We make auxiliaries for small injection moulding machines and sell them through dealers, whose fitters install them.
We need a pneumatic swing-arm sprue picker that takes the sprue from the open mould and drops it beside the machine, so that no operator reaches in.

1. Volume is 600 a year. It is a middle-priced product: cost matters, but a dealer's call-out costs more than a better part.
2. Ratings: 550 mm arm stroke, 75 mm kick toward the sprue, 90 degree wrist turn, 0.5 kg payload.
3. It must pick sprues 170 to 270 mm in front of the fixed platen's mould face, down to 330 mm below the platen's top.
4. With the arm up, everything over the mould clears the platen's top by 150 mm, and nothing stands higher than 1,500 mm above it.
5. It grips sprues of 3 to 9 mm and tells the machine when it has missed one.
6. In, pick and out takes at most 2.5 s. Duty is a cycle every 20 s, three shifts.
7. It releases to the left or the right, 55 to 80 degrees from upright. Fitters set this with hand tools and no extra parts.
8. It bolts to the fixed platen's top: M10 holes in two rows 100 mm apart, 40 mm pitch, the first pair 17 mm behind the mould face.
9. For a mould change one person turns it aside without tools, clear of all space in front of the platen, and returns it to the same line.
10. Mass is at most 30 kg.
11. The site gives air at 0.5 MPa, 230 V mains and Euromap 12 signals.
12. At an emergency stop, an open gate or a loss of air or mains, no motion starts and a raised arm stays up. The machine may close only with the arm clear.
13. We are a machining and assembly shop. Castings are bought in, and our edge-breaking tumbler takes pieces up to 300 mm long.

## Design

**What the brief loads**

I place the swivel axis 160 mm behind the mould face and measure heights from the platen's top. Three cases size the structure:
- The arm stops at full drop.
- The kick stalls against something with the arm down.
- The arm is held out sideways, extended, with the payload.

I estimate 3.1 kg for moving arm, gripper and payload, and 14 kg for everything on the swing axis.

**Getting over the mould and out of its way**

1. *Height.* The swing axis stands at 557 mm. A single-stage arm puts the jaw tips at 171 mm when up and open. Its guide tube's cap reaches 1,200 mm and the hose loop about 1,330. A two-stage telescope would be shorter, but it adds a second guide and a belt to the moving mass, and the height limit doesn't ask for it.

2. *Turning aside.* The body turns 90 degrees on a machined rim, 92 to 110 mm across, about a 36 mm spigot. A hand lever turns an M16 screw that clamps it. A needle thrust bearing under the screw's head leaves mainly thread friction, so 100 N at 180 mm gives about 11 kN. That resists tipping with 11 kN × 55 mm = 600 N m, against 14 kg × 9.81 × 0.41 m = 56 N m of weight and 400 N × 0.465 m = 186 N m when the arm stops at full kick. A ring of bolts would need tools. An adjustable screw meets a pin at home, so the line returns.

**One cylinder for both sides**

3. *Swing drive.* A 40 × 100 cylinder pushes a crank pin clamped in an arc slot. The slot's 256 mm radius is centred on the cylinder's lower pivot, so moving the pin changes side and angle but not the upright position. The range is about 46 to 90 degrees either way.
   - All 3.1 kg at the full 935 mm reach would ask 28 N m. Pulling it back from 90 degrees, the cylinder gives 528 N × 59 mm = 31 N m.
   - A rack actuator of that bore needs a 45 mm pitch radius for 28 N m, 141 mm of travel to serve both sides, and a gear.

4. *Swing shaft.* Stopping 3.1 kg from 1.2 m/s in 11 mm takes 200 N on average; I double that for the peak. With the overhung weight, 400 N × 0.354 m + 14 kg × 9.81 × 0.3 m = 183 N m. On the 25 mm section that is 120 MPa. I choose 42CrMo4 with 0.8 mm fillets at the collar, and take the fatigue limit at those fillets as about 190 MPa. Just behind the front bearing about 176 N m is left. A 21.6 mm waist would see 178 MPa there, less what the clamped spacer takes. That is too near the limit, and a break would drop 14 kg, so the waist is 24 mm, which sees 130 MPa, and the spacer is bored to 24.4 mm. Both places are to be tested before release. A 6205 is located in front and a 6004 floats behind, 121.5 mm apart. They see roughly 2.1 and 1.5 kN.

**Reaching forward without racking**

5. *Kick frame.* Two 20 mm hardened rods, 160 mm apart, span between a cast root and a cast nose. A profile rail would need a straight machined seat some 500 mm long. The 20 mm kick cylinder sits on a bracket that a hand lever clamps anywhere along 155 mm of rod.

6. *Bushings.* A stalled kick makes 157 N × 0.98 m = 154 N m. Half on each rod, across 45 mm at the closer pair, is 1.7 kN on a ball bushing rated 4.4 kN static. One bushing per rod could not carry that moment as a couple, so there are two.

**The arm and its lines**

7. *Cylinder and guide.* The arm's barrel has a 32 mm bore, with a 12 mm rod pointing down. It gives 402 N down and 345 N up. At 1.2 m/s it draws 804 mm² × 1.2 m/s × 6 bar absolute = 347 l/min of free air. The throttles pass 475, and the tubes are 8 mm.
   - A 20 mm tube beside the rod stops it turning and carries the wrist and grip lines inside, away from the mould.
   - A stalled kick bends this tube at about 230 MPa (82% of 157 N × 0.83 m), so it is 42CrMo4. An aluminium tube would also let the arm bend more than twice as far.

8. *Stops.* A clamp on the tube sets the depth. An M14 absorber takes ½ × 3.1 × 1.2² + (402 + 30) × 0.011 = 7.0 J of its 19 J, and a hardened nut ends the stroke with 1 mm of plunger left.

9. *Holding it up.* A sprung 6 mm pin stands 0.5 mm below the end block's flange and reaches 6 mm under it. Air draws it back. A ramp on the block lets the arm latch when raised by hand.

**Turning and gripping**

10. *Wrist.* A 22 mm piston moves a crank pin at 9.5 mm radius. It gives 190 N × 6.7 mm = 1.3 N m at the ends, before friction. A rack and pinion needs cut teeth; this needs a turned groove and a dowel. The wrist shares the swing's valve, which saves a valve but means it turns only with the swing.

11. *Gripper.* A 20 mm piston closes two C45 fingers through toggle links, and a spring opens them to 21 mm at the tips. On a 6 mm sprue the links stand near 45 degrees and the spring takes 26 N, so each jaw presses with about (157 − 26) N ÷ 2 × 31/35.5 = 57 N. Friction at 0.3 then holds 34 N, less than the 38 N that 0.5 kg asks on average while the arm brakes. So six shallow vee grooves run along the sprue and bite against that; six deeper ones across it bite against the pull. What the grooves add is not known, and on a 9 mm sprue, with the links at 38 degrees, friction holds only 27 N, so the shop sets the throttles to slow the arm to 0.7 m/s: even at twice the average braking, 0.5 kg then asks 0.5 × (2 × 0.7² ÷ 0.022 + 9.81) = 27 N. All else stays sized for 1.2 m/s, in case a throttle is opened. A magnet on the piston and a switch outside tell a sprue from empty jaws.

**Air, signals and stopping**

12. A cast body carries the 24 V board on one side of a central web and five valves on the other. Mains wiring lies under its own inner cover. A dump valve feeds the other four and vents them at any stop. Pilot check valves then hold arm and swing, and a closed-centre valve holds the grip. Two relays in series permit closing, one of them held by the arm-up or swing-out switch itself.

13. A white hose feeds the guide tube, and a black conduit feeds the carriage. Both are gripped by glands at the head.

**How it is made at 600 a year**

- *Sand-cast A356, then milled:* pedestal, body, frame root, nose, carriage. The volume doesn't pay for dies. Faces have at least 1 degree of draft, and the main machined faces 2 mm of stock. The body is open at both flanks, so only its head needs a core.
- *Extruded 6063:* side rails, arm barrel, wrist body. Each has a constant section.
- *Turned steel:* shaft, spigot, crank pin, rods and guide tube. Piston rod and tube are ground and hard chromed, with cones where they enter seals and bushes.
- *Milled 6061:* kick bracket, kick and stroke stops, end block, wrist housing, gripper head and body.
- *Cut and bent sheet:* ABS covers and steel brackets.
- *Moulded ABS:* the two pendant shells, whose posts and ribs would be slow to machine.
- *Edges:* body, rails (507 mm), barrel (670 mm), guide rods, piston rod and guide tube are too long for the tumbler, so their edges are broken during machining.
- *Bought:* small cylinders, valves, regulator, absorbers, bearings, switches, power supply.

**Assembly and service**

1. Set the body on the pedestal; fit the spigot and screw, key the spigot, add the lever.
2. Push in the shaft with its bearings; fit the circlip.
3. Fit the swing cylinder, then the root and crank nut.
4. Clamp the rods; slide on kick bracket and carriage; close with nose and rails.
5. Bolt in the arm cylinder; add wrist, guide tube, stop and lock.
6. Fit the gripper with two set screws.
7. Fit valves, board and their lines; close the covers; add brackets, glands and regulator; leak test; set the arm's throttles to 0.7 m/s.

Each side cover is held by four screws; the regulator has to come off before the valve cover. The gripper comes off with its two set screws, air tube and switch lead.

**Check against the brief**

1. Volume and price: processes suit 600 a year; not costed, so the price has to be worked out before release.
2. Stroke 550, kick 75, wrist 90: met. Payload: the swing holds it, with 31 N m against 28 at most; the grip under braking from 0.7 m/s is to be tested before release.
3. Reach: met, 150 to 305 mm forward at full kick for 170 to 270, jaw middle 368 mm down for 330.
4. Heights: met, 171 mm clear for 150, about 1,330 mm high, and some 40 mm more when the arm is set back and the hose loop rises, for 1,500.
5. Sprues: the jaws open far enough, 21 mm for 9. Detection is to be tested, as the switch's margin is narrow.
6. Time: 2.04 s at steady speeds, 0.65 s of it from slowing the arm to 0.7 m/s, leaving 0.46 s for starts, braking and valves; to be tested with 0.5 kg before release. A whole cycle, with swing and release, takes about 5.1 s at these speeds, against 20. Life is to be tested too, at 4,320 cycles a day.
7. Release side and angle: met, about 46 to 90 degrees on either side for 55 to 80, set with spanners at the crank pin.
8. Platen holes: met, three pairs 100 mm apart at 40 mm pitch, the first 17 mm behind the mould face.
9. Turning aside: met. The outermost point, the kick clamp lever, lies 149 mm from the axis against 160. Back home, the spigot's 0.06 mm of play in each of its two bores shifts the jaws by up to 0.12 × 529 ÷ 64 = 1.0 mm, and they open 21 mm.
10. Mass: estimated at 27 kg; to be weighed.
11. Supplies: air and mains met, as the forces above are taken at 0.5 MPa and the power supply accepts 100 to 240 V. The mains cord and the press cable are bought with their plugs on, the latter's to Euromap 12; the model doesn't draw the plugs. The signals are to be tested.
12. Safe stop: open. The valves, check plates and lock are in place, but the kick goes slack, and its valve and the arm's spring back while the manifold still holds air, which can start a motion. The kick needs a closed-centre valve like the grip's; whether that air can lift a lowered arm has to be worked out. The relay circuit is not detailed here and must be drawn before release, and the whole is to be tested.
13. Tumbler limit: met, as every piece over 300 mm is listed under *Edges* and skips the tumbler.

Weak spots:
- At full drop the jaws give at least 1.6 mm for each 10 N along the kick: 10 × 831³ ÷ (3 × 210,000 × 5,655), for tube and rod alone.
- Near the 90 degree setting the swing starts on a lever of only 34 mm.
- The kick goes slack at a stop. I don't accept this one: it stays open until the valve is changed, as under 12.
- The barrel's depth marks end at 510 mm.

design.py (build123d, millimetres) builds the pieces and their assembly, and ends with product, the parts list, where each made piece names the folder of its shop programs. Its other words: bodies: what moves as one, the first standing still; joins: how the copies of a body hold; joints: a tree, each at 0 in the pose drawn; stops: copies that meet at the end of a range; loops: pins that close a linkage; followers: pushed along until they touch; springs: their two ends; cables: drawn only; order: each copy with the way it comes from, and how far; show: about six seconds of the product at work; stands: false if it is held, hung or bolted down; mounted: what a wall, door or bench holds; along: threaded on before the wire is fixed; beside: lies by the product; edge: stands at a table's edge; yearly: how many are made in a year; spec: the ratings, loads, sizes and flows of such a product; drives: what moves each axis; tools: tool points with their payload. Part 1 of 5:

FILE: design.py
"""Pneumatic swing-arm sprue picker: 550 arm stroke, 75 kick, 90 degree wrist."""

import functools
import math

from build123d import *


X, Y, Z = Vector(1, 0, 0), Vector(0, 1, 0), Vector(0, 0, 1)
CUT = Mode.SUBTRACT
ON_BASE = (Align.CENTER, Align.CENTER, Align.MIN)

# ---- Shop sizes
DRAFT, STOCK, LEAD_IN, SLIT, SHEET = 1, 2, 0.5, 2, 1.9
EDGE_BREAK = 0.3  # on the cut edges of pieces that are too long for the tumbler
PIN_PRESS = 0.02  # the undersize reamer for a hardened pin
CHROME, F7 = 0.015, 0.025  # a rod for a plain bush is ground so far under size that it is f7 with its hard chrome
SEAL_LEAD = (0.5, 1.5)  # a cone of 18 degrees that takes a seal: a side, long
PITCH = {3: 0.5, 4: 0.7, 5: 0.8, 6: 1, 8: 1.25, 10: 1.5, 12: 1.75, 16: 2}
CLEAR = {3: 3.4, 4: 4.5, 5: 5.5, 6: 6.6, 8: 9, 10: 11, 16: 17.5}
COUNTERBORE = {3: 6.5, 4: 8, 5: 10, 6: 11, 8: 14}
R18, R14 = (9.73, 0.907), (13.16, 1.337)  # pipe threads R1/8 and R1/4: diameter, pitch

# ---- Axes
SWING_Z, ARM_Y = 557, -390
SWIVEL, SWING, WRIST = 90, 90, 90
KICK_SETTING, KICK, ARM_STROKE, LOCK_STROKE = 155, 75, 550, 8
AIR_MPA = 0.5

# ---- Pedestal
FOOT_W, FOOT_FRONT, FOOT_REAR, FOOT_T = 125, -158, 22, 16
FOOT_HOLES = [(x, FOOT_FRONT + 15 + 40 * k) for k in range(3) for x in (-50, 50)]  # the platen's M10 grid
COLUMN_W, COLUMN_FRONT, COLUMN_REAR, COLUMN_LEAN, COLUMN_WALL = 76, -97, 13, 0.15, 9
RIB_T, RIB_TOP, RIB_TOE = 12, 125, -146
DECK_W, DECK_BOTTOM, DECK_TOP, CEILING = 144, 196, 208, 189
SWIVEL_Z, SWIVEL_D = 212, 110
SWIVEL_RELIEF = (92, 0.5)  # only the rim bears, where friction has its longest lever
SPIGOT_D, SPIGOT_FLANGE, SPIGOT_FLANGE_T, SPIGOT_SEAT, SPIGOT_SOCKET, SPIGOT_KEY_R = 36, 56, 10, 235.5, 12, 13
THRUST_BEARING, THRUST_SEAT = (17, 30, 4), 191  # AXK 1730 and its washers double the swivel screw's pull
KEY_WAY = (18, 36)  # lets a hexagon key up the column to the swivel screw: diameter, height
LEVER_Z, LEVER_ANGLE, LEVER_SWING, LEVER_REACH, LEVER_D, LEVER_HUB = 177, 51, 91.2, 203, 12, 32
LEVER_PILOT = 20  # the full bar enters the hub and takes the bending
HATCH_Y, HATCH_Z, HATCH, HATCH_PLATE = -19, 150, (50, 44), (76, 66)
HATCH_SCREWS = [(y, z) for y in (-32, 32) for z in (-27, 27)]
STOP_R, STOP_PIN, STOP_PIN_L, STOP_AXIS = 64, 10, 26, 6.5
STOP_BLOCK, STOP_BLOCK_X, STOP_BLOCK_REAR, STOP_BLOCK_SCREWS = (22, 21, 12), -26, 7, [(-6, -8.5), (-16, -8.5)]

# ---- Body: heights above the platen
BODY_BOTTOM, BODY_FLOOR, BODY_CEILING, SHOULDER = 222, 238, 504, 524
BODY_HALF, BODY_DEPTH, BODY_WALL, WEB = 89, 76, 9, 6
FLANK_R, FLANK_Z = 760, 285
BACK_R, BACK_Z = 1120, 330
HEAD_R, HEAD_FRONT, HEAD_COLLAR = 38, -116, (64, 2)
HEAD_BOSS_D, PIVOT_BOSS_D = 2 * HEAD_R - 2, 26
WEB_BOTTOM, WEB_TOP, WEB_WINDOW_REAR = 292, 456, 31
FRONT_BEARING, REAR_BEARING, EYE_BEARING = (25, 52, 15), (20, 42, 12), (10, 30, 9)  # 6205, 6004, 6200
FRONT_BEARING_Y, REAR_BEARING_Y = -111, 12
COLLAR_FILLET, COLLAR_LEAD_IN = 0.8, 1  # on both sides of the swing shaft's collar; the 6205's corner and the hub's lead-in clear the fillets
COVER_T, COVER_BOTTOM, COVER_TOP, COVER_MARGIN = 2, 225, 520, 4.5
COVER_SCREWS = [(-63, 230), (63, 230), (-63, 514), (48, 514)]
COVER_NOTCH = (22, 24)  # lets the hose or the conduit out
HOSE_D, CONDUIT_D, HOSE_Y, HOSE_X, CONDUIT_X = 12, 18, 22, 61, -60
HOSE_GLAND, CONDUIT_GLAND, ENTRY_THREAD, HOSE_SQUEEZE = (20, 24, 24), (25, 30, 26), 8, 0.6  # EN 62444 glands: thread, flats, height
SUPPLY_X, SUPPLY_Y, SUPPLY_NOTCH, SUPPLY_LIP = 44, -42, 12, (511, 516)  # the lip holds a grommet
SHELF_Z, CONDUIT_SHELF_Z, BRACKET_SCREW_Z, BRACKET_SCREW_Y = 534, 566, 551, (6, 38)
REGULATOR_X, REGULATOR_SHEET = 108, 3.04
HANDLE_Z, HANDLE_SPAN, HANDLE_SEAT = 455, 94, 65.5
PANEL_SEAT = 73
REAR_GLANDS, SILENCER_AT = [(-58, 256), (18, 257)], (18, 285)  # the glands are for the mains cord and the press cable
PENDANT_GLAND_AT, TUBE_PORT_AT, TUBE_PORT_D = (-58, 254), (58, 256), 20
POWER_SWITCH_AT, ROCKER_CUTOUT, ROCKER_WINDOW = (51, 270), (19.2, 12.9), (26, 20)
MAINS_POST, MAINS_POSTS, MAINS_COVER = 80, [(43, 250), (43, 289)], (-5, 32, 65.5, 240, 350)  # the cover's inner x, y from and to, z from and to
BOARD, BOARD_Y, BOARD_Z, BOARD_T, BOARD_POST = (108, 124), -7, 414, 1.6, 10
BOARD_HOLES = [(u * (BOARD[0] / 2 - 5), v * (BOARD[1] / 2 - 5)) for u in (-1, 1) for v in (-1, 1)]
BOARD_PLUGS = {"supply": (-46.5, -44), "valves": (-22, -51), "air": (-1.5, -51), "swing": (10, -51), "pendant": (31, -51), "press": (-47, 20), "arm": (-22, 55), "sprue": (-4, 55)}
SUPPLY, SUPPLY_Z, SUPPLY_HOLES = (28, 78, 51), 321, (-27.5, 27.5)
EARTH_STUDS = [(56, 264), (56, 282)]  # one for the cord's earth, one for the power supply's
MANIFOLD, MANIFOLD_Y, MANIFOLD_Z, MANIFOLD_HOLES = (34, 100, 60), -6, 395, [(y, z) for y in (-45, 45) for z in (-20, 20)]
STATIONS = {"dump": -32, "swing": -16, "grip": 0, "kick": 16, "arm": 32}
VALVE_SCREWS, VALVE_H = [(-4, -12), (4, 12)], 20
CHECKED, CHECK_T = ("swing", "arm"), 15  # the valves that stand on a plate with two pilot check valves
PORTS_X, PORT_D, PORT_H, GALLERY_Y, GALLERY_H = (9, 25), 13.5, 8, 58, 18  # every fitting has room for an 8 tube

# ---- Swing linkage: the slot is an arc about the cylinder's lower pivot
PIVOT_Z, PIVOT_SEAT, PIVOT_WASHER, CYLINDER_Y = 236, -91, (10.5, 20, 2), -103
SLOT_R, SLOT_HALF, SLOT_W, SLOT_RIM = 256, 22, 12.2, 20
PIN_ANGLE, PIN_ANGLE_FULL = 18, 6
SWING_BORE, SWING_STROKE, SWING_BARREL, SWING_ROD = 40, 100, 42, 16
SWING_PORTS, SWING_SWITCHES = (30, 172), (52, 122, 152)
EYE_D, EYE_W, EYE_NECK = 40, 20, 36
PIN_FLANGE, CRANK_WASHER = (36, 6), (13, 35, 5)  # both spread the clamp over the cast slot's flanks; the washer is DIN 6340

# ---- Kick frame: heights from the swing axis
ROOT_FRONT, ROOT_T, CRANK_T, HUB_R, SHAFT_D = -160, 41, 16, 32, 25
FRAME_HALF, FRAME_H, RAIL_T, RAIL_EDGE, RAIL_FRONT = 107, 52, 19, 14, -626
RAIL_L = ROOT_FRONT + ROOT_T - RAIL_FRONT
RAIL_SCREWS_Y, RAIL_SCREW_Z, RAIL_WEB, RAIL_WALL = (12, RAIL_L - 13), 13, 3, 2
RAIL_LINE = (2, 0.5)  # a groove along the middle of the outer face: width, depth
TICKS, TICK_PITCH, TICK_START = 24, 10, 161
ROD_X, ROD_D, ROD_SOCKET, PINCH_X, PINCH_Y = 80, 20, 16, 18, 11
NOSE_TIP, NOSE_SIDE, NOSE_BACK, NOSE_WAIST, NOSE_VALLEY, NOSE_PEAK = 30, 12, 22, 6, 55, 100
ROD_FRONT = RAIL_FRONT + NOSE_BACK - ROD_SOCKET
ROD_L = ROOT_FRONT + ROOT_T - ROD_FRONT
KEY, KEY_START = (8, 7, 28), 6  # DIN 6885 key
HUB_PINCH_R, HUB_PINCH_Y, HUB_SLIT_ANGLE = 21, 10, 45
END_WASHER, SHAFT_SHORT = (32, 5), 0.5  # GB/T 891 for a 25 shaft, which ends short of the hub so that the washer draws that to the collar
EYE_SEAT_D, EYE_SEAT_Z, EYE_SEAT_Y = 21, 29, ROOT_T - 12  # for a DIN 580 M8 eye bolt: collar 20, shank 13

# ---- Carriage and kick: from the point where the arm crosses the swing axis
BARREL_X, ABSORBER_X = -38, 35
CARRIAGE_TOP, CARRIAGE_BOTTOM, CARRIAGE_BOSS, CARRIAGE_HALF, LOCK_FACE = 24, -105, -88, 31, -65
BUSHING, HOUSING_R = (20, 32, 45), 22  # ISO 10285 series 3
LEFT_HOUSING, RIGHT_HOUSING, BUSHING_MARGIN = (-38, 72), (-120, -22), 4  # two bushings on each rod share a stalled kick's moment, 1.7 kN each at most
LUG_X, LUG_Z, LUG_Y = 48, 12, (-112, -98)
SPANNER_ROOM = (16, 24, 9)  # over the arm's lower throttle: half its width, from the barrel's axis, height
CLIP_AT, CLIP_SEAT = (-10, 6), 30
KICK_BORE, KICK_X, KICK_Z, KICK_PORTS = 20, 74, 49, (10, 127)
KICK_BRACKET, TOWER_T, REAR_ABSORBER_Z, LEVER_SEAT = (-12, 14), 14, -21, 14
KICK_ARM_Y, KICK_ARM_W, KICK_ARM_T, KICK_ARM_BASE, KICK_ARM_SCREWS = (-182, -76), 26, 12, 9, (-104, -84)
KICK_STOP_T, KICK_LEVER_L, KICK_HINGE = 16, 45, 6  # the bracket's pinch closes about a thin wall
KICK_ABSORBER, ARM_ABSORBER = (10, 46, 7), (14, 67, 12)  # thread, length, stroke
KICK_STOP_NUT, ARM_STOP_NUT, ABSORBER_RESERVE = 10, 12, 1  # tall nuts are the stops, and leave the absorbers some stroke
ABSORBER_TIP = LUG_Y[0] - KICK_STOP_NUT

# ---- Main arm: heights above the platen, arm raised
ARM_BORE, BARREL_D, BARREL_TOP, CAP_T = 32, 36, 1122, 14
CAP_NECK, CAP_FLATS, CAP_RING_D, CAP_RING_T = 6, 32, 39, 5  # the cap is turned until its port faces the rear, and the ring jams it there
STROKE_TICKS, STROKE_TICK_DEPTH = range(300, 520, 10), 0.15  # the strokes that the stop is set by; they run all round the barrel
STROKE_TICK_FLANK, BARREL_CHAMFER = 0.3, 0.2  # the ticks' flanks slope and the ends are broken, so that a hand meets no square edge
TAPER_PROUD = 2  # the arm's throttles seat with so much of their taper thread standing out
BARREL_THREAD, BARREL_THREAD_L, BARREL_RELIEF, BARREL_SPIGOT = (34, 1), 11.5, 32.4, 22  # the seals pass inside the thread
GLAND_D, GLAND_T, GLAND_BOLTS = 52, 14, 22.5
GLAND_SCREWS = [(GLAND_BOLTS * math.cos(math.radians(a)), GLAND_BOLTS * math.sin(math.radians(a))) for a in (45, 135, 225, 315)]
PISTON_ROD_D, PISTON_Z, PISTON_T, ROD_RECESS, ROD_THREAD_L = 12, 1068, 26, 4, 20
TUBE_D, TUBE_WALL, TUBE_BOTTOM, TUBE_TOP, TUBE_BUSH = 20, 2, 398, 1189, (23, 25)
TUBE_CAP_D, TUBE_CAP_L, TUBE_CAP_SOCKET, HOSE_BUSH_D = 27, 29, 18, 14
STROKE_STOP_Z, STROKE_STOP_H, STROKE_STOP_PINCH, STROKE_STOP_END = 1090, 28, 19, 42
UPPER_ABSORBER_TIP, ABSORBER_THREADS = CARRIAGE_TOP + ARM_STOP_NUT, (58, 25)  # threads from above and from below
BLOCK_TOP, BLOCK_FLANGE, BLOCK_BOTTOM, BLOCK_HALF, BLOCK_X, BLOCK_NECK = 423, 409, 385, 18, (-56, 44), (-24, 24)
DOG_Z, WRIST_SCREWS, NECK_HOLES = 412, [(x, y) for x in (-17, 17) for y in (-12, 12)], [(-7, 394), (7, 394)]
LOCK_RAMP, LOCK_RAMP_ANGLE, LOCK_RAMP_Y = 7, 30, -2  # pushes the lock pin aside as the arm rises: depth, slope, where it ends
LOCK_PLATE_T, LOCK_AT, PROXIMITY_AT, LOCK_SCREWS = 6.35, (-9, 405.5), (13, 416), [(-13, 470), (13, 470)]

# ---- Wrist
WRIST_BODY, WRIST_BORE, WRIST_PORT_X, WRIST_CAP_T = (78, 34, 30), 22, 30, 5
WRIST_Z = BLOCK_BOTTOM - WRIST_BODY[2] / 2
WRIST_CAP_SCREWS = [(y, z) for y in (-12.5, 12.5) for z in (-10.5, 10.5)]
WRIST_HOUSING, HOUSING_SCREWS = (76, 32, 34), [(x, y) for x in (-23, 23) for y in (-11, 11)]
WRIST_COVER, WRIST_COVER_SCREWS, OIL_HOLE = (68, 32, 1.52), [(x, z) for x in (-29, 29) for z in (-11, 11)], (-9, 13, 2.5)  # from the middle of the housing's front
CRANK_R, CRANK_PIN, CRANK_DISC, WRIST_PISTON_L = 9.5, 5, (28, 5), 48
WRIST_BEARING, WRIST_COLLAR = (12, 24, 6), (15, 1)  # 6901, and what bears on its inner ring
YOKE = CRANK_R * math.sin(math.radians(WRIST / 2))

# ---- Gripper
GRIP_TOP, GRIP_HEAD_T, GRIP_BLOCK, GRIP_WAIST, GRIP_BOTTOM = 320, 18, (40, 30), 280, 210
GRIP_SLIM, GRIP_SLOT, GRIP_SLOT_TOP = (36, 22), 14, 271
GRIP_BORE, GRIP_BORE_FLOOR, GRIP_SPRING_SEAT, GRIP_PISTON_Z, GRIP_PORT_Z = 20, 283, 274, 291, 308
GRIP_SCREWS, GRIP_HEAD_HOLES = [(x, y) for x in (-15.5, 15.5) for y in (-10.5, 10.5)], (-10, 10)
FINGER_X, FINGER_Z, FINGER_L, FINGER_W, FINGER_OPEN = 9, 218, 46, 13.8, 13
JAW_L, TEETH, NICKS = 21, (6, 2.2, 0.9), (6, 3, 0.5)  # vees across the sprue, which bite against the pull, and along it: count, pitch, depth
GUIDE_SLOT_W, GRIP_MAGNET = 3.06, (12, 19, 2)
SWITCH_WELL = (6, 281, 299.5, 2.5)  # brings the sprue switch close to the magnet: width, from, to, depth
FINGER_PIN, TONGUE, LINK_L, LINK_T = (4.2, 31), 6, 15, 3.42

# ---- Pendant
PENDANT_AT, PENDANT_HALF, PENDANT_LOBE = (-266, 12), (42, 92), (86, 26)
PENDANT_LOW, PENDANT_HIGH, PENDANT_WALL, PENDANT_DRAFT = 16, 26, 2.5, 3
PENDANT_STEP, PENDANT_RIB, PENDANT_RIBS, PENDANT_PAD = 5, (7, 0.8), range(-72, -10, 10), (-34, 28, 46, 82)
PENDANT_POSTS = [(-32, -81), (32, -81), (-32, 81), (30, 81), (75, 37)]
PENDANT_BOARD, PENDANT_BOARD_Y, PENDANT_BOARD_Z = (66, 100), -12, -5
PENDANT_BOARD_HOLES = [(x, y) for x in (-28, 28) for y in (-45, 45)]
PENDANT_PLUGS = {"cable": (0, -38), "stop": (13, 43), "keypad": (-24, 0)}
CORD_GRIP_Y, CORD_GRIP_X, CORD_GAP, CORD_GRIP_T = -76, 9, 5.8, 2.5  # a saddle squeezes the 7 cable onto a rib between two posts
STOP_BUTTON_AT, PANEL, PANEL_Y, DISPLAY, DISPLAY_Y, BOOT_D = (58, 62), (68, 108), -14, (56, 36), 14, 12


def sin(angle):
    return math.sin(math.radians(angle))


def cos(angle):
    return math.cos(math.radians(angle))


def flank_x(z):
    """Half the body's width at the height z."""
    return BODY_HALF - FLANK_R + math.sqrt(FLANK_R**2 - (z - FLANK_Z) ** 2)


def back_y(z):
    """The body's back at the height z."""
    return BODY_DEPTH - BACK_R + math.sqrt(BACK_R**2 - max(z - BACK_Z, 0) ** 2)


def flank_normal(z, side):
    return Vector(side * (flank_x(z) - BODY_HALF + FLANK_R), 0, z - FLANK_Z).normalized()


def slot_point(angle, radius=SLOT_R):
    """A point of the crank's slot, as (x, z) from the swing axis."""
    return radius * sin(angle), PIVOT_Z - SWING_Z + radius * cos(angle)


def toggle(opening):
    """The finger's upper pin (x, z) and the height of the piston's pin, with the fingers turned open."""
    x = FINGER_X + FINGER_PIN[0] * cos(opening) - FINGER_PIN[1] * sin(opening)
    z = FINGER_Z + FINGER_PIN[0] * sin(opening) + FINGER_PIN[1] * cos(opening)
    return x, z, z + math.sqrt(LINK_L**2 - x * x)


TOGGLE_X, TOGGLE_Z, GRIP_PIN_Z = toggle(FINGER_OPEN)
GRIP_STROKE = GRIP_PIN_Z - toggle(0)[2]
STOP_TRAVEL = STROKE_STOP_Z - SWING_Z - UPPER_ABSORBER_TIP

# ---------------------------------------------------------------- features

_holes = []


def piece(function):
    """Builds a piece once, and keeps its hole table with it for the shop."""

    @functools.cache
    @functools.wraps(function)
    def built(*sizes):
        first = len(_holes)
        part = function(*sizes)
        part.holes = _holes[first:]
        del _holes[first:]
        return part

    return built


def frame(at, z=Z, x=None):
    return Plane(Vector(at), x_dir=x, z_dir=z).location


def outline(points):
    """A face through (x, y) or (x, y, corner radius); ("arc", x, y) is a point on an arc between its neighbours."""
    corners = [p for p in points if p[0] != "arc"]
    with BuildSketch(mode=Mode.PRIVATE) as sketch:
        with BuildLine():
            for k, point in enumerate(points):
                after = points[(k + 1) % len(points)]
                if point[0] == "arc":
                    ThreePointArc(points[k - 1][:2], point[1:], after[:2])
                elif after[0] != "arc":
                    Line(point[:2], after[:2])
        make_face()
        for radius in {p[2] for p in corners if len(p) > 2}:
            fillet([sketch.vertices().sort_by_distance((*p[:2], 0))[0] for p in corners if p[2:] == (radius,)], radius)
    face = sketch.face()
    return face if face.normal_at().Z > 0 else -face


def oblong(x0, x1, y0, y1, radius=0):
    return outline([(x, y, radius)[: 3 if radius else 2] for x, y in ((x0, y0), (x1, y0), (x1, y1), (x0, y1))])


def mirrored(half):
    """A whole outline from its +x half."""
    other = [("arc", -p[1], p[2]) if p[0] == "arc" else (-p[0], *p[1:]) for p in half[::-1] if p[0] != 0]
    return half + other


def prism(face, axis, start, end, taper=0, mode=Mode.ADD):
    """Extrudes a face drawn in (y, z), (x, z) or (x, y) along the axis "x", "y" or "z"."""
    plane, way = {"x": (Plane.YZ, X), "y": (Plane.XZ, Y), "z": (Plane.XY, Z)}[axis]
    laid = Pos(way * start) * (plane * face)
    way = way if end > start else -way
    return extrude(laid if laid.normal_at().dot(way) > 0 else -laid, abs(end - start), taper=taper, mode=mode)


def pocket(face, axis, floor, mouth, taper, radius):
    """A cast pocket, rounded at its floor."""
    with BuildPart() as room:
        prism(face, axis, floor, mouth, taper)
        fillet(edges_at(room, lambda p: abs(getattr(p, axis.upper()) - floor) < 0.01), radius)
    add(room.part, mode=CUT)


def drafted(face, axis, low, high, parting=0, mode=Mode.ADD):
    """A prism that narrows both ways from the parting."""
    for end in (low, high):
        prism(face, axis, parting, end, DRAFT, mode)


def block(x0, x1, y0, y1, z0, z1, mode=Mode.ADD):
    with Locations(((x0 + x1) / 2, (y0 + y1) / 2, (z0 + z1) / 2)):
        Box(abs(x1 - x0), abs(y1 - y0), abs(z1 - z0), mode=mode)


def rod(at, along, d, length, mode=Mode.ADD):
    with Locations(frame(at, along)):
        Cylinder(d / 2, length, align=ON_BASE, mode=mode)


def cone(at, along, d0, d1, length, mode=Mode.ADD):
    with Locations(frame(at, along)):
        Cone(d0 / 2, d1 / 2, length, align=ON_BASE, mode=mode)


def boss(at, along, pull, d, length, mode=Mode.ADD):
    """A round boss that lies in the parting; both ends are roofed, so that they draw."""
    rise, slope = d / 2 * math.tan(math.radians(2 * DRAFT)), 2 * DRAFT
    with BuildPart() as made:
        rod(Vector(at) - along * rise, along, d, length + 2 * rise)
        for ridge, inward in ((-rise, along), (length + rise, -along)):
            for way in (-1, 1):
                split(bisect_by=Plane(Vector(at) + along * ridge, z_dir=inward * cos(slope) + pull * way * sin(slope)))
    add(made.part, mode=mode)


def hexagon(flats, z0, z1, mode=Mode.ADD):
    prism(outline([(flats / 2 / cos(30) * cos(a), flats / 2 / cos(30) * sin(a)) for a in range(0, 360, 60)]), "z", z0, z1, mode=mode)


def turned(profile, bore=0):
    """Revolves (diameter, z) or (diameter, z, corner radius) points about z."""
    ends = [(bore / 2, z) for d, z in (profile[-1], profile[0]) if d != bore]
    revolve(Plane.XZ * outline([(d / 2, *rest) for d, *rest in profile] + ends), Axis.Z)


def groove(inner, outer, z0, z1):
    revolve(Plane.XZ * oblong(inner / 2, outer / 2, z0, z1), Axis.Z, mode=CUT)


def spanner_flats(across, z0, z1):
    for way in (-1, 1):
        block(way * across / 2, way * across, -across, across, z0, z1, CUT)


def sliding_bar(d, length, first=SEAL_LEAD, last=SEAL_LEAD):
    """The profile of a bar whose ends are pushed through seals and bushes."""
    return [(d - 2 * first[0], 0), (d, first[1]), (d, length - last[1]), (d - 2 * last[0], length)]


def lead_in(at, along, d, size=LEAD_IN):
    cone(at, along, d + 2 * size, d, size, CUT)


def hole(kind, at, along, d, depth, through=False, lead=0, **more):
    """kind: drill, seat (flat floor), ream, bore or tap."""
    at, along = Vector(at), Vector(along).normalized()
    above = more.get("above", 0)
    rod(at - along * above, along, d, depth + above, CUT)
    if lead:
        lead_in(at, along, d, lead)
    _holes.append(dict(kind=kind, at=tuple(at), along=tuple(along), d=d, depth=depth, through=through, lead=lead, **more))


def tapped(at, along, d, depth, pitch=None, through=False, pilot=None, **more):
    """A thread at its major diameter; a blind one has its core hole three pitches deeper."""
    pitch = pitch or PITCH[d]
    core, pilot = round(d - pitch + 0.01, 1), depth if through else pilot or depth + 3 * pitch
    if pilot > depth:
        rod(at, along, core, pilot, CUT)
    hole("tap", at, along, d, depth, through, pitch=pitch, core=core, pilot=pilot, **more)


def hexagon_socket(z, way, flats, depth):
    """Broached in a hole on the axis, which is drilled deeper for the chips."""
    hole("drill", (0, 0, z), way * Z, flats, depth + 1.5)
    hexagon(flats, z, z + way * depth, CUT)


def counterbored(at, along, size, sunk, depth, **more):
    hole("seat", at, along, COUNTERBORE[size], sunk, **more)
    hole("drill", Vector(at) + Vector(along).normalized() * sunk, along, CLEAR[size], depth - sunk, True)


def pinch(at, along, size, sunk, to_slit, thread, through=False, **more):
    """A screw across a slit: clear as far as the slit, threaded beyond it."""
    at, along = Vector(at), Vector(along).normalized()
    if sunk:
        hole("seat", at, along, COUNTERBORE[size], sunk, **more)
    hole("drill", at + along * sunk, along, CLEAR[size], to_slit - sunk - SLIT / 2 + 0.2, flat=True)
    tapped(at + along * (to_slit + SLIT / 2), along, size, thread, through=through)


def edges_at(part, test):
    return [e for e in part.edges() if all(test(e.position_at(t)) for t in (0, 0.5, 1))]


# ---------------------------------------------------------------- pedestal and swivel


def ridged(half, front, rear, r_front, r_rear):
    """A plan whose front and rear fall away from the parting x = 0."""
    rise = half * math.tan(math.radians(DRAFT))
    return outline(mirrored([(0, front - rise), (half, front, r_front), (half, rear, r_rear), (0, rear + rise)]))


def column_section(inset, z):
    return Pos(0, COLUMN_LEAN * z, z) * ridged(COLUMN_W / 2 - inset, COLUMN_FRONT + inset, COLUMN_REAR - inset, 14 - inset, 10 - inset / 2)


def column(inset, bottom, top):
    extrude(column_section(inset, bottom), (top - bottom) * math.hypot(1, COLUMN_LEAN), dir=(0, COLUMN_LEAN, 1))


def slab(plan, half, bottom, top, rise_below, rise_above):
    """A plate that lies along the pull x, thickest at the parting."""
    with BuildPart() as plate:
        prism(plan, "z", bottom - 5, top + 5)
        section = [(0, bottom - rise_below), (half, bottom), (half, top), (0, top + rise_above)]
        prism(outline(mirrored(section)), "y", -300, 300, mode=Mode.INTERSECT)
    return plate.part


@functools.cache
def pedestal_casting():
    """The outside as cast, with stock under the foot and on the deck."""
    with BuildPart() as casting:
        add(slab(ridged(FOOT_W / 2, FOOT_FRONT, FOOT_REAR, 8, 24), FOOT_W / 2, -STOCK, FOOT_T, 1.2, 1.2))
        add(slab(ridged(DECK_W / 2, -DECK_W / 2, DECK_W / 2, 10, 10), DECK_W / 2, DECK_BOTTOM, SWIVEL_Z + STOCK, 1.4, 1.4))
        column(0, 5, DECK_BOTTOM + 5)
        for wide, slim in ((FOOT_T - 0.5, FOOT_T + 5), (DECK_BOTTOM + 0.5, DECK_BOTTOM - 5)):
            loft([column_section(-3.5, wide), column_section(0.5, slim)], ruled=True)
        front = COLUMN_FRONT + COLUMN_LEAN * RIB_TOP
        drafted(outline([(RIB_TOE, FOOT_T - 2), (COLUMN_FRONT + 6, FOOT_T - 2), (front + 3, RIB_TOP + 5)]), "x", -RIB_T / 2, RIB_T / 2)
        fillet([e for e in edges_at(casting, lambda p: abs(abs(p.X) - RIB_T / 2) < 0.1) if e.length > RIB_TOP - 10], 2.5)
    return casting.part


def hatch_opening():
    return oblong(HATCH_Y - HATCH[0] / 2, HATCH_Y + HATCH[0] / 2, HATCH_Z - HATCH[1] / 2, HATCH_Z + HATCH[1] / 2, 8)


@functools.cache
def pedestal_core():
    with BuildPart() as core:
        column(COLUMN_WALL, -30, CEILING - 3)
        loft([column_section(COLUMN_WALL, CEILING - 3), column_section(COLUMN_WALL + 3, CEILING)], ruled=True)
        prism(hatch_opening(), "x", -20, -COLUMN_W / 2 - 20, DRAFT)
    return core.part


LEVER_WINDOW = (14, -40, 60, LEVER_Z - 10, THRUST_SEAT)  # floor x, y from and to, z from and to
THRUST_POCKET, WINDOW_R = (-17, -27, 27, LEVER_Z - 9, THRUST_SEAT), 10  # likewise, milled through that window


@piece
def make_pedestal():
    with BuildPart() as pedestal:
        add(pedestal_casting())
        add(pedestal_core(), mode=CUT)
        block(-100, 100, -200, 100, -10, 0, CUT)
        block(-100, 100, -100, 100, DECK_TOP, DECK_TOP + 20, CUT)
        rod((0, 0, DECK_TOP), Z, SWIVEL_D, SWIVEL_Z - DECK_TOP)
        for floor, *window in (LEVER_WINDOW, THRUST_POCKET):
            prism(oblong(*window, WINDOW_R), "x", floor, COLUMN_W, mode=CUT)
        rod((0, 0, 0), Z, *KEY_WAY, CUT)
        rod((0, 0, SWIVEL_Z), -Z, *SWIVEL_RELIEF, CUT)
        floor = SWIVEL_Z - SPIGOT_SOCKET
        hole("bore", (0, 0, SWIVEL_Z - SWIVEL_RELIEF[1]), -Z, SPIGOT_D, SPIGOT_SOCKET - SWIVEL_RELIEF[1], lead=LEAD_IN)
        hole("drill", (0, 0, floor), -Z, CLEAR[16], floor - CEILING, True)
        for angle in range(0, 360, 60):  # the spigot is keyed in the one that lets the lever tighten within its window
            hole("drill", (SPIGOT_KEY_R * cos(angle), SPIGOT_KEY_R * sin(angle), floor), -Z, 5.2, 5)
        hole("ream", (STOP_R, -STOP_PIN, DECK_TOP), -Z, STOP_PIN, 13, True, LEAD_IN)
        for x, y in STOP_BLOCK_SCREWS:
            tapped((STOP_BLOCK_X + x, STOP_R + y, DECK_TOP), -Z, 4, 13, through=True)
        for x, y in FOOT_HOLES:
            hole("drill", (x, y, 0), Z, CLEAR[10], FOOT_T + 1, True)
        for y, z in HATCH_SCREWS:
            tapped((-COLUMN_W / 2, HATCH_Y + y, HATCH_Z + z), X, 4, COLUMN_WALL, through=True)
    return pedestal.part


@piece
def make_hatch_plate():
    with BuildPart() as plate:
        prism(oblong(-HATCH_PLATE[0] / 2, HATCH_PLATE[0] / 2, -HATCH_PLATE[1] / 2, HATCH_PLATE[1] / 2, 4), "z", 0, SHEET)
        with Locations(*HATCH_SCREWS):
            Hole(CLEAR[4] / 2)
    return plate.part


SPIGOT_L = SPIGOT_SEAT - (SWIVEL_Z - SPIGOT_SOCKET + 1)
SPIGOT = [(SPIGOT_FLANGE - 1, -SPIGOT_FLANGE_T), (SPIGOT_FLANGE, 0.5 - SPIGOT_FLANGE_T), (SPIGOT_FLANGE, 0), (SPIGOT_D - 0.06, 0), (SPIGOT_D - 0.06, SPIGOT_L - 1), (SPIGOT_D - 2, SPIGOT_L)]


@piece
def make_swivel_spigot():
    """Centres the body, and is the nut of the swivel screw. It is turned by its flange to set the lever, then keyed by a screw from above."""
    length = SPIGOT_L + SPIGOT_FLANGE_T
    with BuildPart() as spigot:
        turned(SPIGOT)
        tapped((0, 0, SPIGOT_L), -Z, 16, length, through=True)
        hole("drill", (SPIGOT_KEY_R, 0, -SPIGOT_FLANGE_T), Z, CLEAR[5], length - 12)
        tapped((SPIGOT_KEY_R, 0, SPIGOT_L), -Z, 5, 12, through=True)
    return spigot.part


SWIVEL_HEAD, SWIVEL_SOCKET, THRUST_PILOT = 32, (10, 9), THRUST_BEARING[0] - 0.05  # the head's height; the hexagon's flats and depth
SWIVEL_THREAD = 8  # where it ends above the head
SWIVEL_SCREW = [(LEVER_HUB - 2, -SWIVEL_HEAD), (LEVER_HUB, 1 - SWIVEL_HEAD), (LEVER_HUB, 0), (THRUST_PILOT, 0), (THRUST_PILOT, 4.5), (16, 5), (16, 38.5), (13, 40)]


@piece
def make_swivel_screw():
    flats, depth = SWIVEL_SOCKET
    with BuildPart() as screw:
        turned(SWIVEL_SCREW)
        hole("drill", (0, 0, -SWIVEL_HEAD), Z, flats, depth + 3)
        hexagon(flats, -SWIVEL_HEAD, depth - SWIVEL_HEAD, CUT)
        hole("bore", (LEVER_HUB / 2, 0, -10), -X, LEVER_D, LEVER_PILOT)
        tapped((LEVER_HUB / 2 - LEVER_PILOT, 0, -10), -X, 8, LEVER_HUB - LEVER_PILOT, through=True)
    return screw.part


LEVER_L = LEVER_REACH - LEVER_HUB / 2
LEVER = [(LEVER_D - 3, -LEVER_L), (LEVER_D, 1.5 - LEVER_L), (LEVER_D, -3), (LEVER_D - 0.04, -1), (LEVER_D - 0.04, LEVER_PILOT - 0.5), (LEVER_D - 1, LEVER_PILOT), (8, LEVER_PILOT), (8, LEVER_PILOT + 10.5), (6, LEVER_PILOT + 11.5)]


@piece
def make_swivel_lever():
    with BuildPart() as lever:
        turned(LEVER)
        groove(6.2, 9, LEVER_PILOT, LEVER_PILOT + 2)
    return lever.part


@piece
def make_stop_block():
    """A key reaches its stop screw from the side and its lock screw from behind, between deck and body."""
    length, width, height = STOP_BLOCK
    with BuildPart() as stop:
        prism(oblong(-length, 0, STOP_BLOCK_REAR - width, STOP_BLOCK_REAR, 2), "z", 0, height)
        for at in STOP_BLOCK_SCREWS:
            counterbored((*at, height), -Z, 4, 5, height)
        tapped((0, 0, STOP_AXIS), -X, 6, length, through=True)
        tapped((-length / 2, STOP_BLOCK_REAR, STOP_AXIS), -Y, 4, STOP_BLOCK_REAR - 2, through=True)
    return stop.part


# ---------------------------------------------------------------- body


def back_curve(inset, z0, z1):
    middle = (z0 + z1) / 2
    return [(back_y(z0) - inset, z0), ("arc", back_y(middle) - inset, middle), (back_y(z1) - inset, z1)]


@functools.cache
def body_casting():
    """As cast, without the head's core. Both flanks are open, with a web between them."""
    top = SWING_Z + HEAD_R
    with BuildPart() as casting:
        side = [(-BODY_DEPTH, BODY_BOTTOM), (BODY_DEPTH, BODY_BOTTOM), *back_curve(0, BACK_Z, top + 5), (-BODY_DEPTH, top + 5)]
        drafted(outline(side), "x", -100, 100)
        front = [(flank_x(BODY_BOTTOM - 5), BODY_BOTTOM - 5), ("arc", BODY_HALF, FLANK_Z), (flank_x(SHOULDER), SHOULDER), (HEAD_R, SHOULDER + 3, 3), (HEAD_R, SWING_Z)]
        prism(outline(front + [("arc", 0, top)] + mirrored(front)[len(front) :]), "y", -100, 100, mode=Mode.INTERSECT)
        fillet([e for e in edges_at(casting, lambda p: abs(abs(p.X) - flank_x(p.Z)) < 0.1) if abs((e @ 1).Z - (e @ 0).Z) > 50], 2)
        boss((0, HEAD_FRONT - STOCK, SWING_Z), Y, X, HEAD_BOSS_D, 50)
        lean = Vector(0, back_y(SWING_Z) - BODY_DEPTH + BACK_R, SWING_Z - BACK_Z).normalized()
        boss(Vector(0, back_y(SWING_Z), SWING_Z) - lean * 5, lean, X, HEAD_COLLAR[0], HEAD_COLLAR[1] + 5)
        boss((0, PIVOT_SEAT - STOCK, PIVOT_Z), Y, X, PIVOT_BOSS_D, 23)
        boss((0, 0, SWIVEL_Z - STOCK), Z, X, SWIVEL_D, 16)
        fillet(edges_at(casting, lambda p: abs(p.Z - BODY_BOTTOM) < 1.2 and abs(math.hypot(p.X, p.Y) - SWIVEL_D / 2) < 0.1), 3)
        inner, rib = BODY_DEPTH - BODY_WALL, HANDLE_SEAT - 16
        room = outline([(-inner, BODY_FLOOR, 6), (inner, BODY_FLOOR, 6), *back_curve(BODY_WALL, BACK_Z, HANDLE_Z - 26), (rib, HANDLE_Z - 12, 6), (rib, BODY_CEILING, 6), (-inner, BODY_CEILING, 6)])
        for way in (-1, 1):
            pocket(room, "x", way * WEB / 2, way * 100, -DRAFT, 3)
            prism(oblong(-inner + 6, WEB_WINDOW_REAR, BODY_FLOOR + 0.5, WEB_BOTTOM, 4), "x", 0, way * 6, -DRAFT, CUT)
            prism(oblong(-44, 33, WEB_TOP, BODY_CEILING - 6, 6), "x", 0, way * 6, -DRAFT, CUT)
        for way, width in ((1, HOSE_D + 4), (-1, CONDUIT_D + 4)):
            prism(oblong(HOSE_Y - width / 2, HOSE_Y + width / 2, BODY_CEILING - 10, SHOULDER + 8, 5), "x", way * 33, way * 70, -2, CUT)
        for z0, z1 in ((BODY_CEILING - 10, SUPPLY_LIP[0]), (SUPPLY_LIP[1], SHOULDER + 8)):
            prism(oblong(SUPPLY_Y - 9, SUPPLY_Y + 9, z0, z1, 2), "x", 33, 70, -2, CUT)
        half = SUPPLY_NOTCH / 2
        notch = [(70, SUPPLY_Y - half - 1), (70, SUPPLY_Y + half + 1), (SUPPLY_X, SUPPLY_Y + half), ("arc", SUPPLY_X - half, SUPPLY_Y), (SUPPLY_X, SUPPLY_Y - half)]
        prism(outline(notch), "z", SUPPLY_LIP[0] - 1, SUPPLY_LIP[1] + 1, mode=CUT)
    return casting.part


HEAD_STEP_Y = REAR_BEARING_Y - 12


@functools.cache
def body_core():
    with BuildPart() as core:
        boss((0, HEAD_STEP_Y, SWING_Z), -Y, X, 46, HEAD_STEP_Y - HEAD_FRONT + 25)
        boss((0, HEAD_STEP_Y - 5, SWING_Z), Y, X, 37, back_y(SWING_Z) - HEAD_STEP_Y + 30)
    return core.part


CIRCLIP_GROOVE = (55, 2.15)  # DIN 472 for a 52 bore
HEAD_RECESS_Y = REAR_BEARING_Y + REAR_BEARING[2] + 2


@piece
def make_body():
    with BuildPart() as body:
        add(body_casting())
        add(body_core(), mode=CUT)
        block(-60, 60, HEAD_FRONT - 5, HEAD_FRONT, SWING_Z - 50, SWING_Z + 50, CUT)
        block(-20, 20, PIVOT_SEAT - 5, PIVOT_SEAT, PIVOT_Z - 20, PIVOT_Z + 20, CUT)
        block(-60, 60, -60, 60, SWIVEL_Z - 5, SWIVEL_Z, CUT)
        # swing bearings: the front one is located, the rear one floats
        hole("bore", (0, HEAD_FRONT, SWING_Z), Y, FRONT_BEARING[1], FRONT_BEARING_Y + FRONT_BEARING[2] - HEAD_FRONT, lead=LEAD_IN)
        hole("bore", (0, HEAD_STEP_Y, SWING_Z), Y, REAR_BEARING[1], HEAD_RECESS_Y - HEAD_STEP_Y, True, above=1)
        rod((0, FRONT_BEARING_Y, SWING_Z), -Y, *CIRCLIP_GROOVE, CUT)
        hole("seat", (0, 62, SWING_Z), -Y, 50, 62 - HEAD_RECESS_Y)
        tapped((0, PIVOT_SEAT, PIVOT_Z), Y, 10, 16)
        # swivel
        hole("bore", (0, 0, SWIVEL_Z), Z, SPIGOT_D, SPIGOT_SEAT - SWIVEL_Z + 5, True, LEAD_IN)
        rod((0, 0, SPIGOT_SEAT), Z, SPIGOT_FLANGE + 1, 4, CUT)
        hole("ream", (0, STOP_R, BODY_BOTTOM), Z, STOP_PIN, STOP_PIN_L / 2, above=1)
        # back and front walls
        for x in (-HANDLE_SPAN / 2, HANDLE_SPAN / 2):
            hole("seat", (x, HANDLE_SEAT + 6, HANDLE_Z), -Y, 22, 6)
            tapped((x, HANDLE_SEAT, HANDLE_Z), -Y, 6, 17, through=True)
        for (x, z), way, (d, pitch), seat in [*((p, 1, (16, 1.5), 24) for p in REAR_GLANDS), (SILENCER_AT, 1, (16, 1), 24), (PENDANT_GLAND_AT, -1, (12, 1.5), 20)]:
            hole("seat", (x, way * (BODY_DEPTH + 1), z), -way * Y, seat, BODY_DEPTH + 1 - PANEL_SEAT)
            tapped((x, way * PANEL_SEAT, z), -way * Y, d, 8, pitch, True)
        hole("seat", (TUBE_PORT_AT[0], -BODY_DEPTH - 1, TUBE_PORT_AT[1]), Y, TUBE_PORT_D + 4, BODY_DEPTH + 1 - PANEL_SEAT)
        hole("drill", (TUBE_PORT_AT[0], -PANEL_SEAT, TUBE_PORT_AT[1]), Y, TUBE_PORT_D, 8, True)
        # covers, brackets and what the web carries
        for way in (-1, 1):
            for y, z in COVER_SCREWS:
                tapped((way * flank_x(z), y, z), -flank_normal(z, way), 4, 8, above=0.1)
            for y in BRACKET_SCREW_Y:
                tapped((way * HEAD_R, y, BRACKET_SCREW_Z), -way * X, 5, 9.5)
        for y, z in BOARD_HOLES:
            tapped((-WEB / 2, BOARD_Y + y, BOARD_Z + z), X, 3, WEB, through=True)
        for y, z in MANIFOLD_HOLES:
            tapped((WEB / 2, MANIFOLD_Y + y, MANIFOLD_Z + z), -X, 4, WEB, through=True)
        for at in EARTH_STUDS + MAINS_POSTS:
            tapped((-WEB / 2, *at), X, 4, WEB, through=True)
        for y in SUPPLY_HOLES:
            hole("drill", (WEB / 2, y, SUPPLY_Z), -X, CLEAR[3], WEB, True)
    return body.part


def about(at, size, radius=0):
    return oblong(at[0] - size[0] / 2, at[0] + size[0] / 2, at[1] - size[1] / 2, at[1] + size[1] / 2, radius)


@piece
def make_cover(side):
    """A sheet bent to the flank: side 1 is the valves' cover, -1 the board's."""
    heights = (COVER_BOTTOM, FLANK_Z, COVER_TOP)
    inner = [Vector(side * flank_x(z), 0, z) for z in heights]
    outer = [p + flank_normal(p.Z, side) * COVER_T for p in inner]
    arc = lambda a, b, c: [(a.X, a.Z), ("arc", b.X, b.Z), (c.X, c.Z)]
    front = COVER_MARGIN - BODY_DEPTH
    with BuildPart() as cover:
        prism(outline(arc(*inner) + arc(*outer[::-1])), "y", -100, 100)
        edge = [(front, COVER_BOTTOM - 9), (-front, COVER_BOTTOM - 9), *back_curve(COVER_MARGIN, BACK_Z, COVER_TOP + 9), (front, COVER_TOP + 9)]
        prism(outline(edge), "x", -100, 100, mode=Mode.INTERSECT)
        fillet([e for e in cover.edges() if e.length < COVER_T + 0.1 and abs(e.center().Z - BACK_Z) > 5], 4)
        wide, deep = COVER_NOTCH
        floor = COVER_TOP - deep
        notch = frame((side * flank_x(floor), HOSE_Y, floor), flank_normal(floor, side), side * Y) * oblong(-wide / 2, wide / 2, 0, 2 * deep, 6)
        extrude(notch, 5, both=True, mode=CUT)
        for y, z in COVER_SCREWS:
            rod(Vector(side * flank_x(z), y, z) - flank_normal(z, side), flank_normal(z, side), CLEAR[4] + 0.5, 5, CUT)
        if side < 0:
            prism(about(POWER_SWITCH_AT, ROCKER_WINDOW, 3), "x", 0, -100, mode=CUT)
    return cover.part


def make_valve_cover():
    return make_cover(1)


def make_board_cover():
    return make_cover(-1)


MAINS_FACE = -WEB / 2 - MAINS_POST - COVER_T
SUPPLY_CORNER, LEAD_NOTCH = (-WEB / 2 - SUPPLY[0] - 1, SUPPLY_Z - SUPPLY[2] / 2 - 1), (-15, 54, 62)  # (x, z); (x, y from and to)


@piece
def make_mains_cover():
    """Shuts the cord, the earth studs and the power supply's terminals off from the rest of the bay, and carries the power switch"""
    (inner, front, rear, bottom, top), face, t = MAINS_COVER, MAINS_FACE, COVER_T
    with BuildPart() as cover:
        block(face, face + t, front + 2 * t, rear, bottom, top - 2 * t)
        prism(outline([(face, rear), (face, front, 2 * t), (inner, front), (inner, front + t), (face + t, front + t, t), (face + t, rear)]), "z", bottom, top - 3 * t)
        prism(outline([(face, bottom), (face, top, 2 * t), (inner, top), (inner, top - t), (face + t, top - t, t), (face + t, bottom)]), "y", front + 3 * t, rear)
        block(SUPPLY_CORNER[0], 0, front, front + t, SUPPLY_CORNER[1], top, CUT)
        block(LEAD_NOTCH[0], 0, *LEAD_NOTCH[1:], top - t, top, CUT)
        prism(about(POWER_SWITCH_AT, ROCKER_CUTOUT), "x", face, face + t, mode=CUT)
        for at in MAINS_POSTS:
            rod((face, *at), X, CLEAR[4], t, CUT)
    return cover.part


# thickness, width, shelf length, leg length, the screws' height over the shelf's outer face, (place, diameter) of the shelf's holes
REGULATOR_BRACKET = (REGULATOR_SHEET, 48, REGULATOR_X - HEAD_R + 22, 25, BRACKET_SCREW_Z - SHELF_Z, ((HOSE_X - HEAD_R, HOSE_GLAND[0] + 0.4), (REGULATOR_X - HEAD_R, 28.5)))
CONDUIT_BRACKET = (SHEET, 48, -CONDUIT_X - HEAD_R + 20, 24, CONDUIT_SHELF_Z - BRACKET_SCREW_Z, ((-CONDUIT_X - HEAD_R, CONDUIT_GLAND[0] + 0.4),))


@piece
def make_bracket(t, width, shelf, leg, screws, openings):
    with BuildPart() as bracket:
        prism(outline([(0, 0, 2 * t), (shelf, 0), (shelf, t), (t, t, t), (t, leg), (0, leg)]), "y", -width / 2, width / 2)
        fillet([e for e in bracket.edges() if abs(e.length - t) < 0.01 and (e.center().X > shelf - 0.1 or e.center().Z > leg - 0.1)], 4)
        for x, d in openings:
            rod((x, 0, 0), Z, d, t, CUT)
        for y in BRACKET_SCREW_Y:
            rod((0, y - HOSE_Y, screws), X, CLEAR[5], t, CUT)
    return bracket.part


def make_regulator_bracket():
    return make_bracket(*REGULATOR_BRACKET)


def make_conduit_bracket():
    return make_bracket(*CONDUIT_BRACKET)


def bare_board(size, holes):
    with BuildPart() as board:
        prism(oblong(-size[0] / 2, size[0] / 2, -size[1] / 2, size[1] / 2), "z", 0, BOARD_T)
        with Locations(*holes):
            Hole(1.6)
    return board.part

@piece
def make_control_board():
    return bare_board(BOARD, BOARD_HOLES)


# ---------------------------------------------------------------- swing

# Lengths along the shaft from its front end
SHAFT_COLLAR = FRONT_BEARING_Y - ROOT_FRONT
SHAFT_WAIST = SHAFT_COLLAR + FRONT_BEARING[2] - 0.5
SHAFT_REAR = REAR_BEARING_Y - ROOT_FRONT - 0.5
SHAFT_THREAD, SHAFT_L = SHAFT_REAR + REAR_BEARING[2], SHAFT_REAR + 24
SHAFT = [(SHAFT_D - 2, SHAFT_SHORT), (SHAFT_D - 0.01, SHAFT_SHORT + 1), (SHAFT_D - 0.01, ROOT_T, COLLAR_FILLET), (31, ROOT_T),
         (31, SHAFT_COLLAR), (FRONT_BEARING[0], SHAFT_COLLAR, COLLAR_FILLET), (FRONT_BEARING[0], SHAFT_WAIST - 1),
         (FRONT_BEARING[0] - 1, SHAFT_WAIST), (FRONT_BEARING[0] - 1, SHAFT_REAR), (REAR_BEARING[0], SHAFT_REAR), (REAR_BEARING[0], SHAFT_L - 1), (REAR_BEARING[0] - 2, SHAFT_L)]
KEYSEAT_DEPTH = 4


def key_outline():
    return outline([(KEY_START + 4, -4), (KEY_START + KEY[2] - 4, -4), ("arc", KEY_START + KEY[2], 0), (KEY_START + KEY[2] - 4, 4), (KEY_START + 4, 4), ("arc", KEY_START, 0)]).rotate(Axis.Z, 90)


@piece
def make_swing_shaft():
    with BuildPart() as shaft:
        turned(SHAFT)
        groove(18.4, 21, SHAFT_THREAD, SHAFT_THREAD + 2)
        prism(key_outline(), "x", SHAFT_D / 2 - KEYSEAT_DEPTH, SHAFT_D, mode=CUT)
        tapped((0, 0, SHAFT_SHORT), Z, 6, 17)
    return shaft.part


SPACER_L, SPACER_BORE = REAR_BEARING_Y - FRONT_BEARING_Y - FRONT_BEARING[2], 24.4
SPACER = [(31, 0), (32, 0.5), (32, SPACER_L - 8), (27, SPACER_L - 5.5), (27, SPACER_L - 0.5), (26, SPACER_L)]  # each end is as wide as its bearing's inner ring asks


@piece
def make_bearing_spacer():
    with BuildPart() as spacer:
        turned(SPACER, SPACER_BORE)
    return spacer.part


def crank_outline():
    x, z = slot_point(SLOT_HALF)
    rim = lambda angle: (x + SLOT_RIM * cos(angle), z + SLOT_RIM * sin(angle))
    half = [(62, -18), rim(42), ("arc", *rim(-35)), slot_point(SLOT_HALF, SLOT_R - SLOT_RIM)]
    return outline(half + [("arc", *slot_point(0, SLOT_R - SLOT_RIM))] + mirrored(half)[len(half) :])


def slot_outline():
    x, z = slot_point(SLOT_HALF)
    half = [slot_point(SLOT_HALF, SLOT_R + SLOT_W / 2), ("arc", x + SLOT_W / 2 * cos(SLOT_HALF), z - SLOT_W / 2 * sin(SLOT_HALF)), slot_point(SLOT_HALF, SLOT_R - SLOT_W / 2)]
    return outline(half + [("arc", *slot_point(0, SLOT_R - SLOT_W / 2))] + mirrored(half)[3:] + [("arc", *slot_point(0, SLOT_R + SLOT_W / 2))])


@functools.cache
def root_casting():
    """The cross beam, its hub and the crank plate; stock on the front, the back and the ends."""
    half, high, back = FRAME_HALF + STOCK, FRAME_H / 2, ROOT_T + STOCK
    hub = math.sqrt(HUB_R**2 - high**2)
    with BuildPart() as casting:
        beam = [(-half, -high), (half, -high), (half, high), (hub, high, 8), ("arc", 0, HUB_R), (-hub, high, 8), (-half, high)]
        drafted(outline(beam), "y", -STOCK, back, CRANK_T / 2)
        drafted(crank_outline(), "y", -STOCK, CRANK_T + STOCK, CRANK_T / 2)
        for way in (-1, 1):
            relief = oblong(way * 37, way * 62, 9 - high, high - 9, 5)
            pocket(relief, "y", CRANK_T / 2 - 1, -STOCK, -3, 3)
            pocket(relief, "y", CRANK_T + 1, back, -3, 3)
    return casting.part


HUB_PINCH_WAY = Vector(sin(HUB_SLIT_ANGLE), 0, -cos(HUB_SLIT_ANGLE))
HUB_PINCH_AT = Vector(cos(HUB_SLIT_ANGLE), 0, sin(HUB_SLIT_ANGLE)) * HUB_PINCH_R + Y * HUB_PINCH_Y
KEYWAY_TO = SHAFT_D / 2 + 3.3


@piece
def make_frame_root():
    high = FRAME_H / 2
    with BuildPart() as root:
        add(root_casting())
        block(-150, 150, -5, 0, -150, 50, CUT)
        block(-150, 150, ROOT_T, ROOT_T + 5, -150, 50, CUT)
        block(-150, 150, CRANK_T, ROOT_T, -150, -high - 1, CUT)
        prism(slot_outline(), "y", 0, CRANK_T, mode=CUT)
        hole("bore", (0, ROOT_T, 0), -Y, SHAFT_D, ROOT_T, True, COLLAR_LEAD_IN)
        block(-KEY[0] / 2, KEY[0] / 2, 0, ROOT_T, -KEYWAY_TO, 0, CUT)
        with Locations(frame((0, ROOT_T / 2, 0), HUB_PINCH_WAY, Y)):
            Box(ROOT_T, 50, SLIT, align=(Align.CENTER, Align.MIN, Align.CENTER), mode=CUT)
        pinch(HUB_PINCH_AT - HUB_PINCH_WAY * 29, HUB_PINCH_WAY, 8, 19, 29, 21)
        hole("seat", (0, EYE_SEAT_Y, HUB_R), -Z, EYE_SEAT_D, HUB_R - EYE_SEAT_Z)
        tapped((0, EYE_SEAT_Y, EYE_SEAT_Z), -Z, 8, EYE_SEAT_Z - SHAFT_D / 2 + 1, through=True)
        for way in (-1, 1):
            block(way * FRAME_HALF, way * 150, 0, ROOT_T, -high - 1, high + 1, CUT)
            hole("bore", (way * ROD_X, ROOT_T, 0), -Y, ROD_D, ROOT_T, True, LEAD_IN)
            lead_in((way * ROD_X, 0, 0), Y, ROD_D)
            block(way * ROD_X, way * FRAME_HALF, 0, ROOT_T, -SLIT / 2, SLIT / 2, CUT)
            pinch((way * (ROD_X + PINCH_X), PINCH_Y, high), -Z, 6, 12, high, 13)
            for z in (-RAIL_SCREW_Z, RAIL_SCREW_Z):
                tapped((way * FRAME_HALF, RAIL_FRONT + RAIL_SCREWS_Y[1] - ROOT_FRONT, z), -way * X, 5, 10)
    return root.part


# Lengths along the crank pin from the crank plate's back
PIN_SHOULDER = CYLINDER_Y - EYE_W / 2 + 2 - ROOT_FRONT - CRANK_T
PIN_THREAD = PIN_SHOULDER + 2 * EYE_BEARING[2] - 0.5
PIN_COLLAR = 22
CRANK_PIN_PROFILE = [(9.5, -39), (12, -37.75), (12, 0), (PIN_FLANGE[0], 0), (PIN_FLANGE[0], PIN_FLANGE[1] - 1), (PIN_FLANGE[0] - 2, PIN_FLANGE[1]), (PIN_COLLAR, PIN_FLANGE[1]), (PIN_COLLAR, PIN_SHOULDER - 4),
                     (14, PIN_SHOULDER - 4), (14, PIN_SHOULDER), (10, PIN_SHOULDER), (10, PIN_THREAD), (8, PIN_THREAD), (8, PIN_THREAD + 12), (6, PIN_THREAD + 13)]
PIN_FLATS = (19, 8, 20)  # for a spanner: across, from, to


@piece
def make_crank_pin():
    with BuildPart() as pin:
        turned(CRANK_PIN_PROFILE)
        groove(6.2, 9, PIN_THREAD, PIN_THREAD + 2)
        spanner_flats(*PIN_FLATS)
    return pin.part


@piece
def make_rod_eye():
    """About the pin, which lies along z; the neck points to -y."""
    neck = 10
    join = -math.sqrt((EYE_D / 2) ** 2 - neck**2)
    with BuildPart() as eye:
        prism(outline([(-neck, -EYE_NECK), (neck, -EYE_NECK), (neck, join, 8), ("arc", 0, EYE_D / 2), (-neck, join, 8)]), "z", 0, EYE_W)
        hole("bore", (0, 0, EYE_W), -Z, EYE_BEARING[1] - 0.025, 2 * EYE_BEARING[2], lead=LEAD_IN)
        hole("seat", (0, 0, 2), -Z, 25, 2, True)
        tapped((0, -EYE_NECK, EYE_W / 2), Y, 12, 14, 1.25, pilot=17)
    return eye.part


# ---------------------------------------------------------------- kick frame


def rail_section(wall=0):
    """Flat inside, rounded outside; with a wall, the hollow."""
    web, high, edge, r = (RAIL_WEB if wall else 0), FRAME_H / 2 - wall, RAIL_EDGE - wall * 0.7, 1 if wall else 2
    section = outline([(web, -high, 1), (edge, -high, r), ("arc", RAIL_T - wall, 0), (edge, high, r), (web, high, 1)])
    half, deep = RAIL_LINE[0] / 2, RAIL_LINE[1]
    return section if wall else (section - outline([(RAIL_T, half), ("arc", RAIL_T - deep, 0), (RAIL_T, -half), (RAIL_T + 1, 0)])).face()


TICK_DEPTH = 0.5  # vees of 90 degrees, which leave no square edge
RAIL_SCREW_WAY = 9.5  # lets a screw's head through the outer wall


def ticks():
    """(y, length) of the scale that the kick bracket is set by."""
    return [(TICK_START + k * TICK_PITCH, 8 if k % 5 == 0 else 5) for k in range(TICKS)]


@functools.cache
def tick_groove(length):
    """From the root of its round end; it runs out toward -x."""
    flank = Plane.YZ * outline([(0, 0), (1, 1), (0, 1)])
    with BuildPart() as vee:
        prism(outline(mirrored([(0, 0), (1, 1)])), "x", 0, -length - 1)
        revolve(flank, -Axis.Z, 180)
    return vee.part
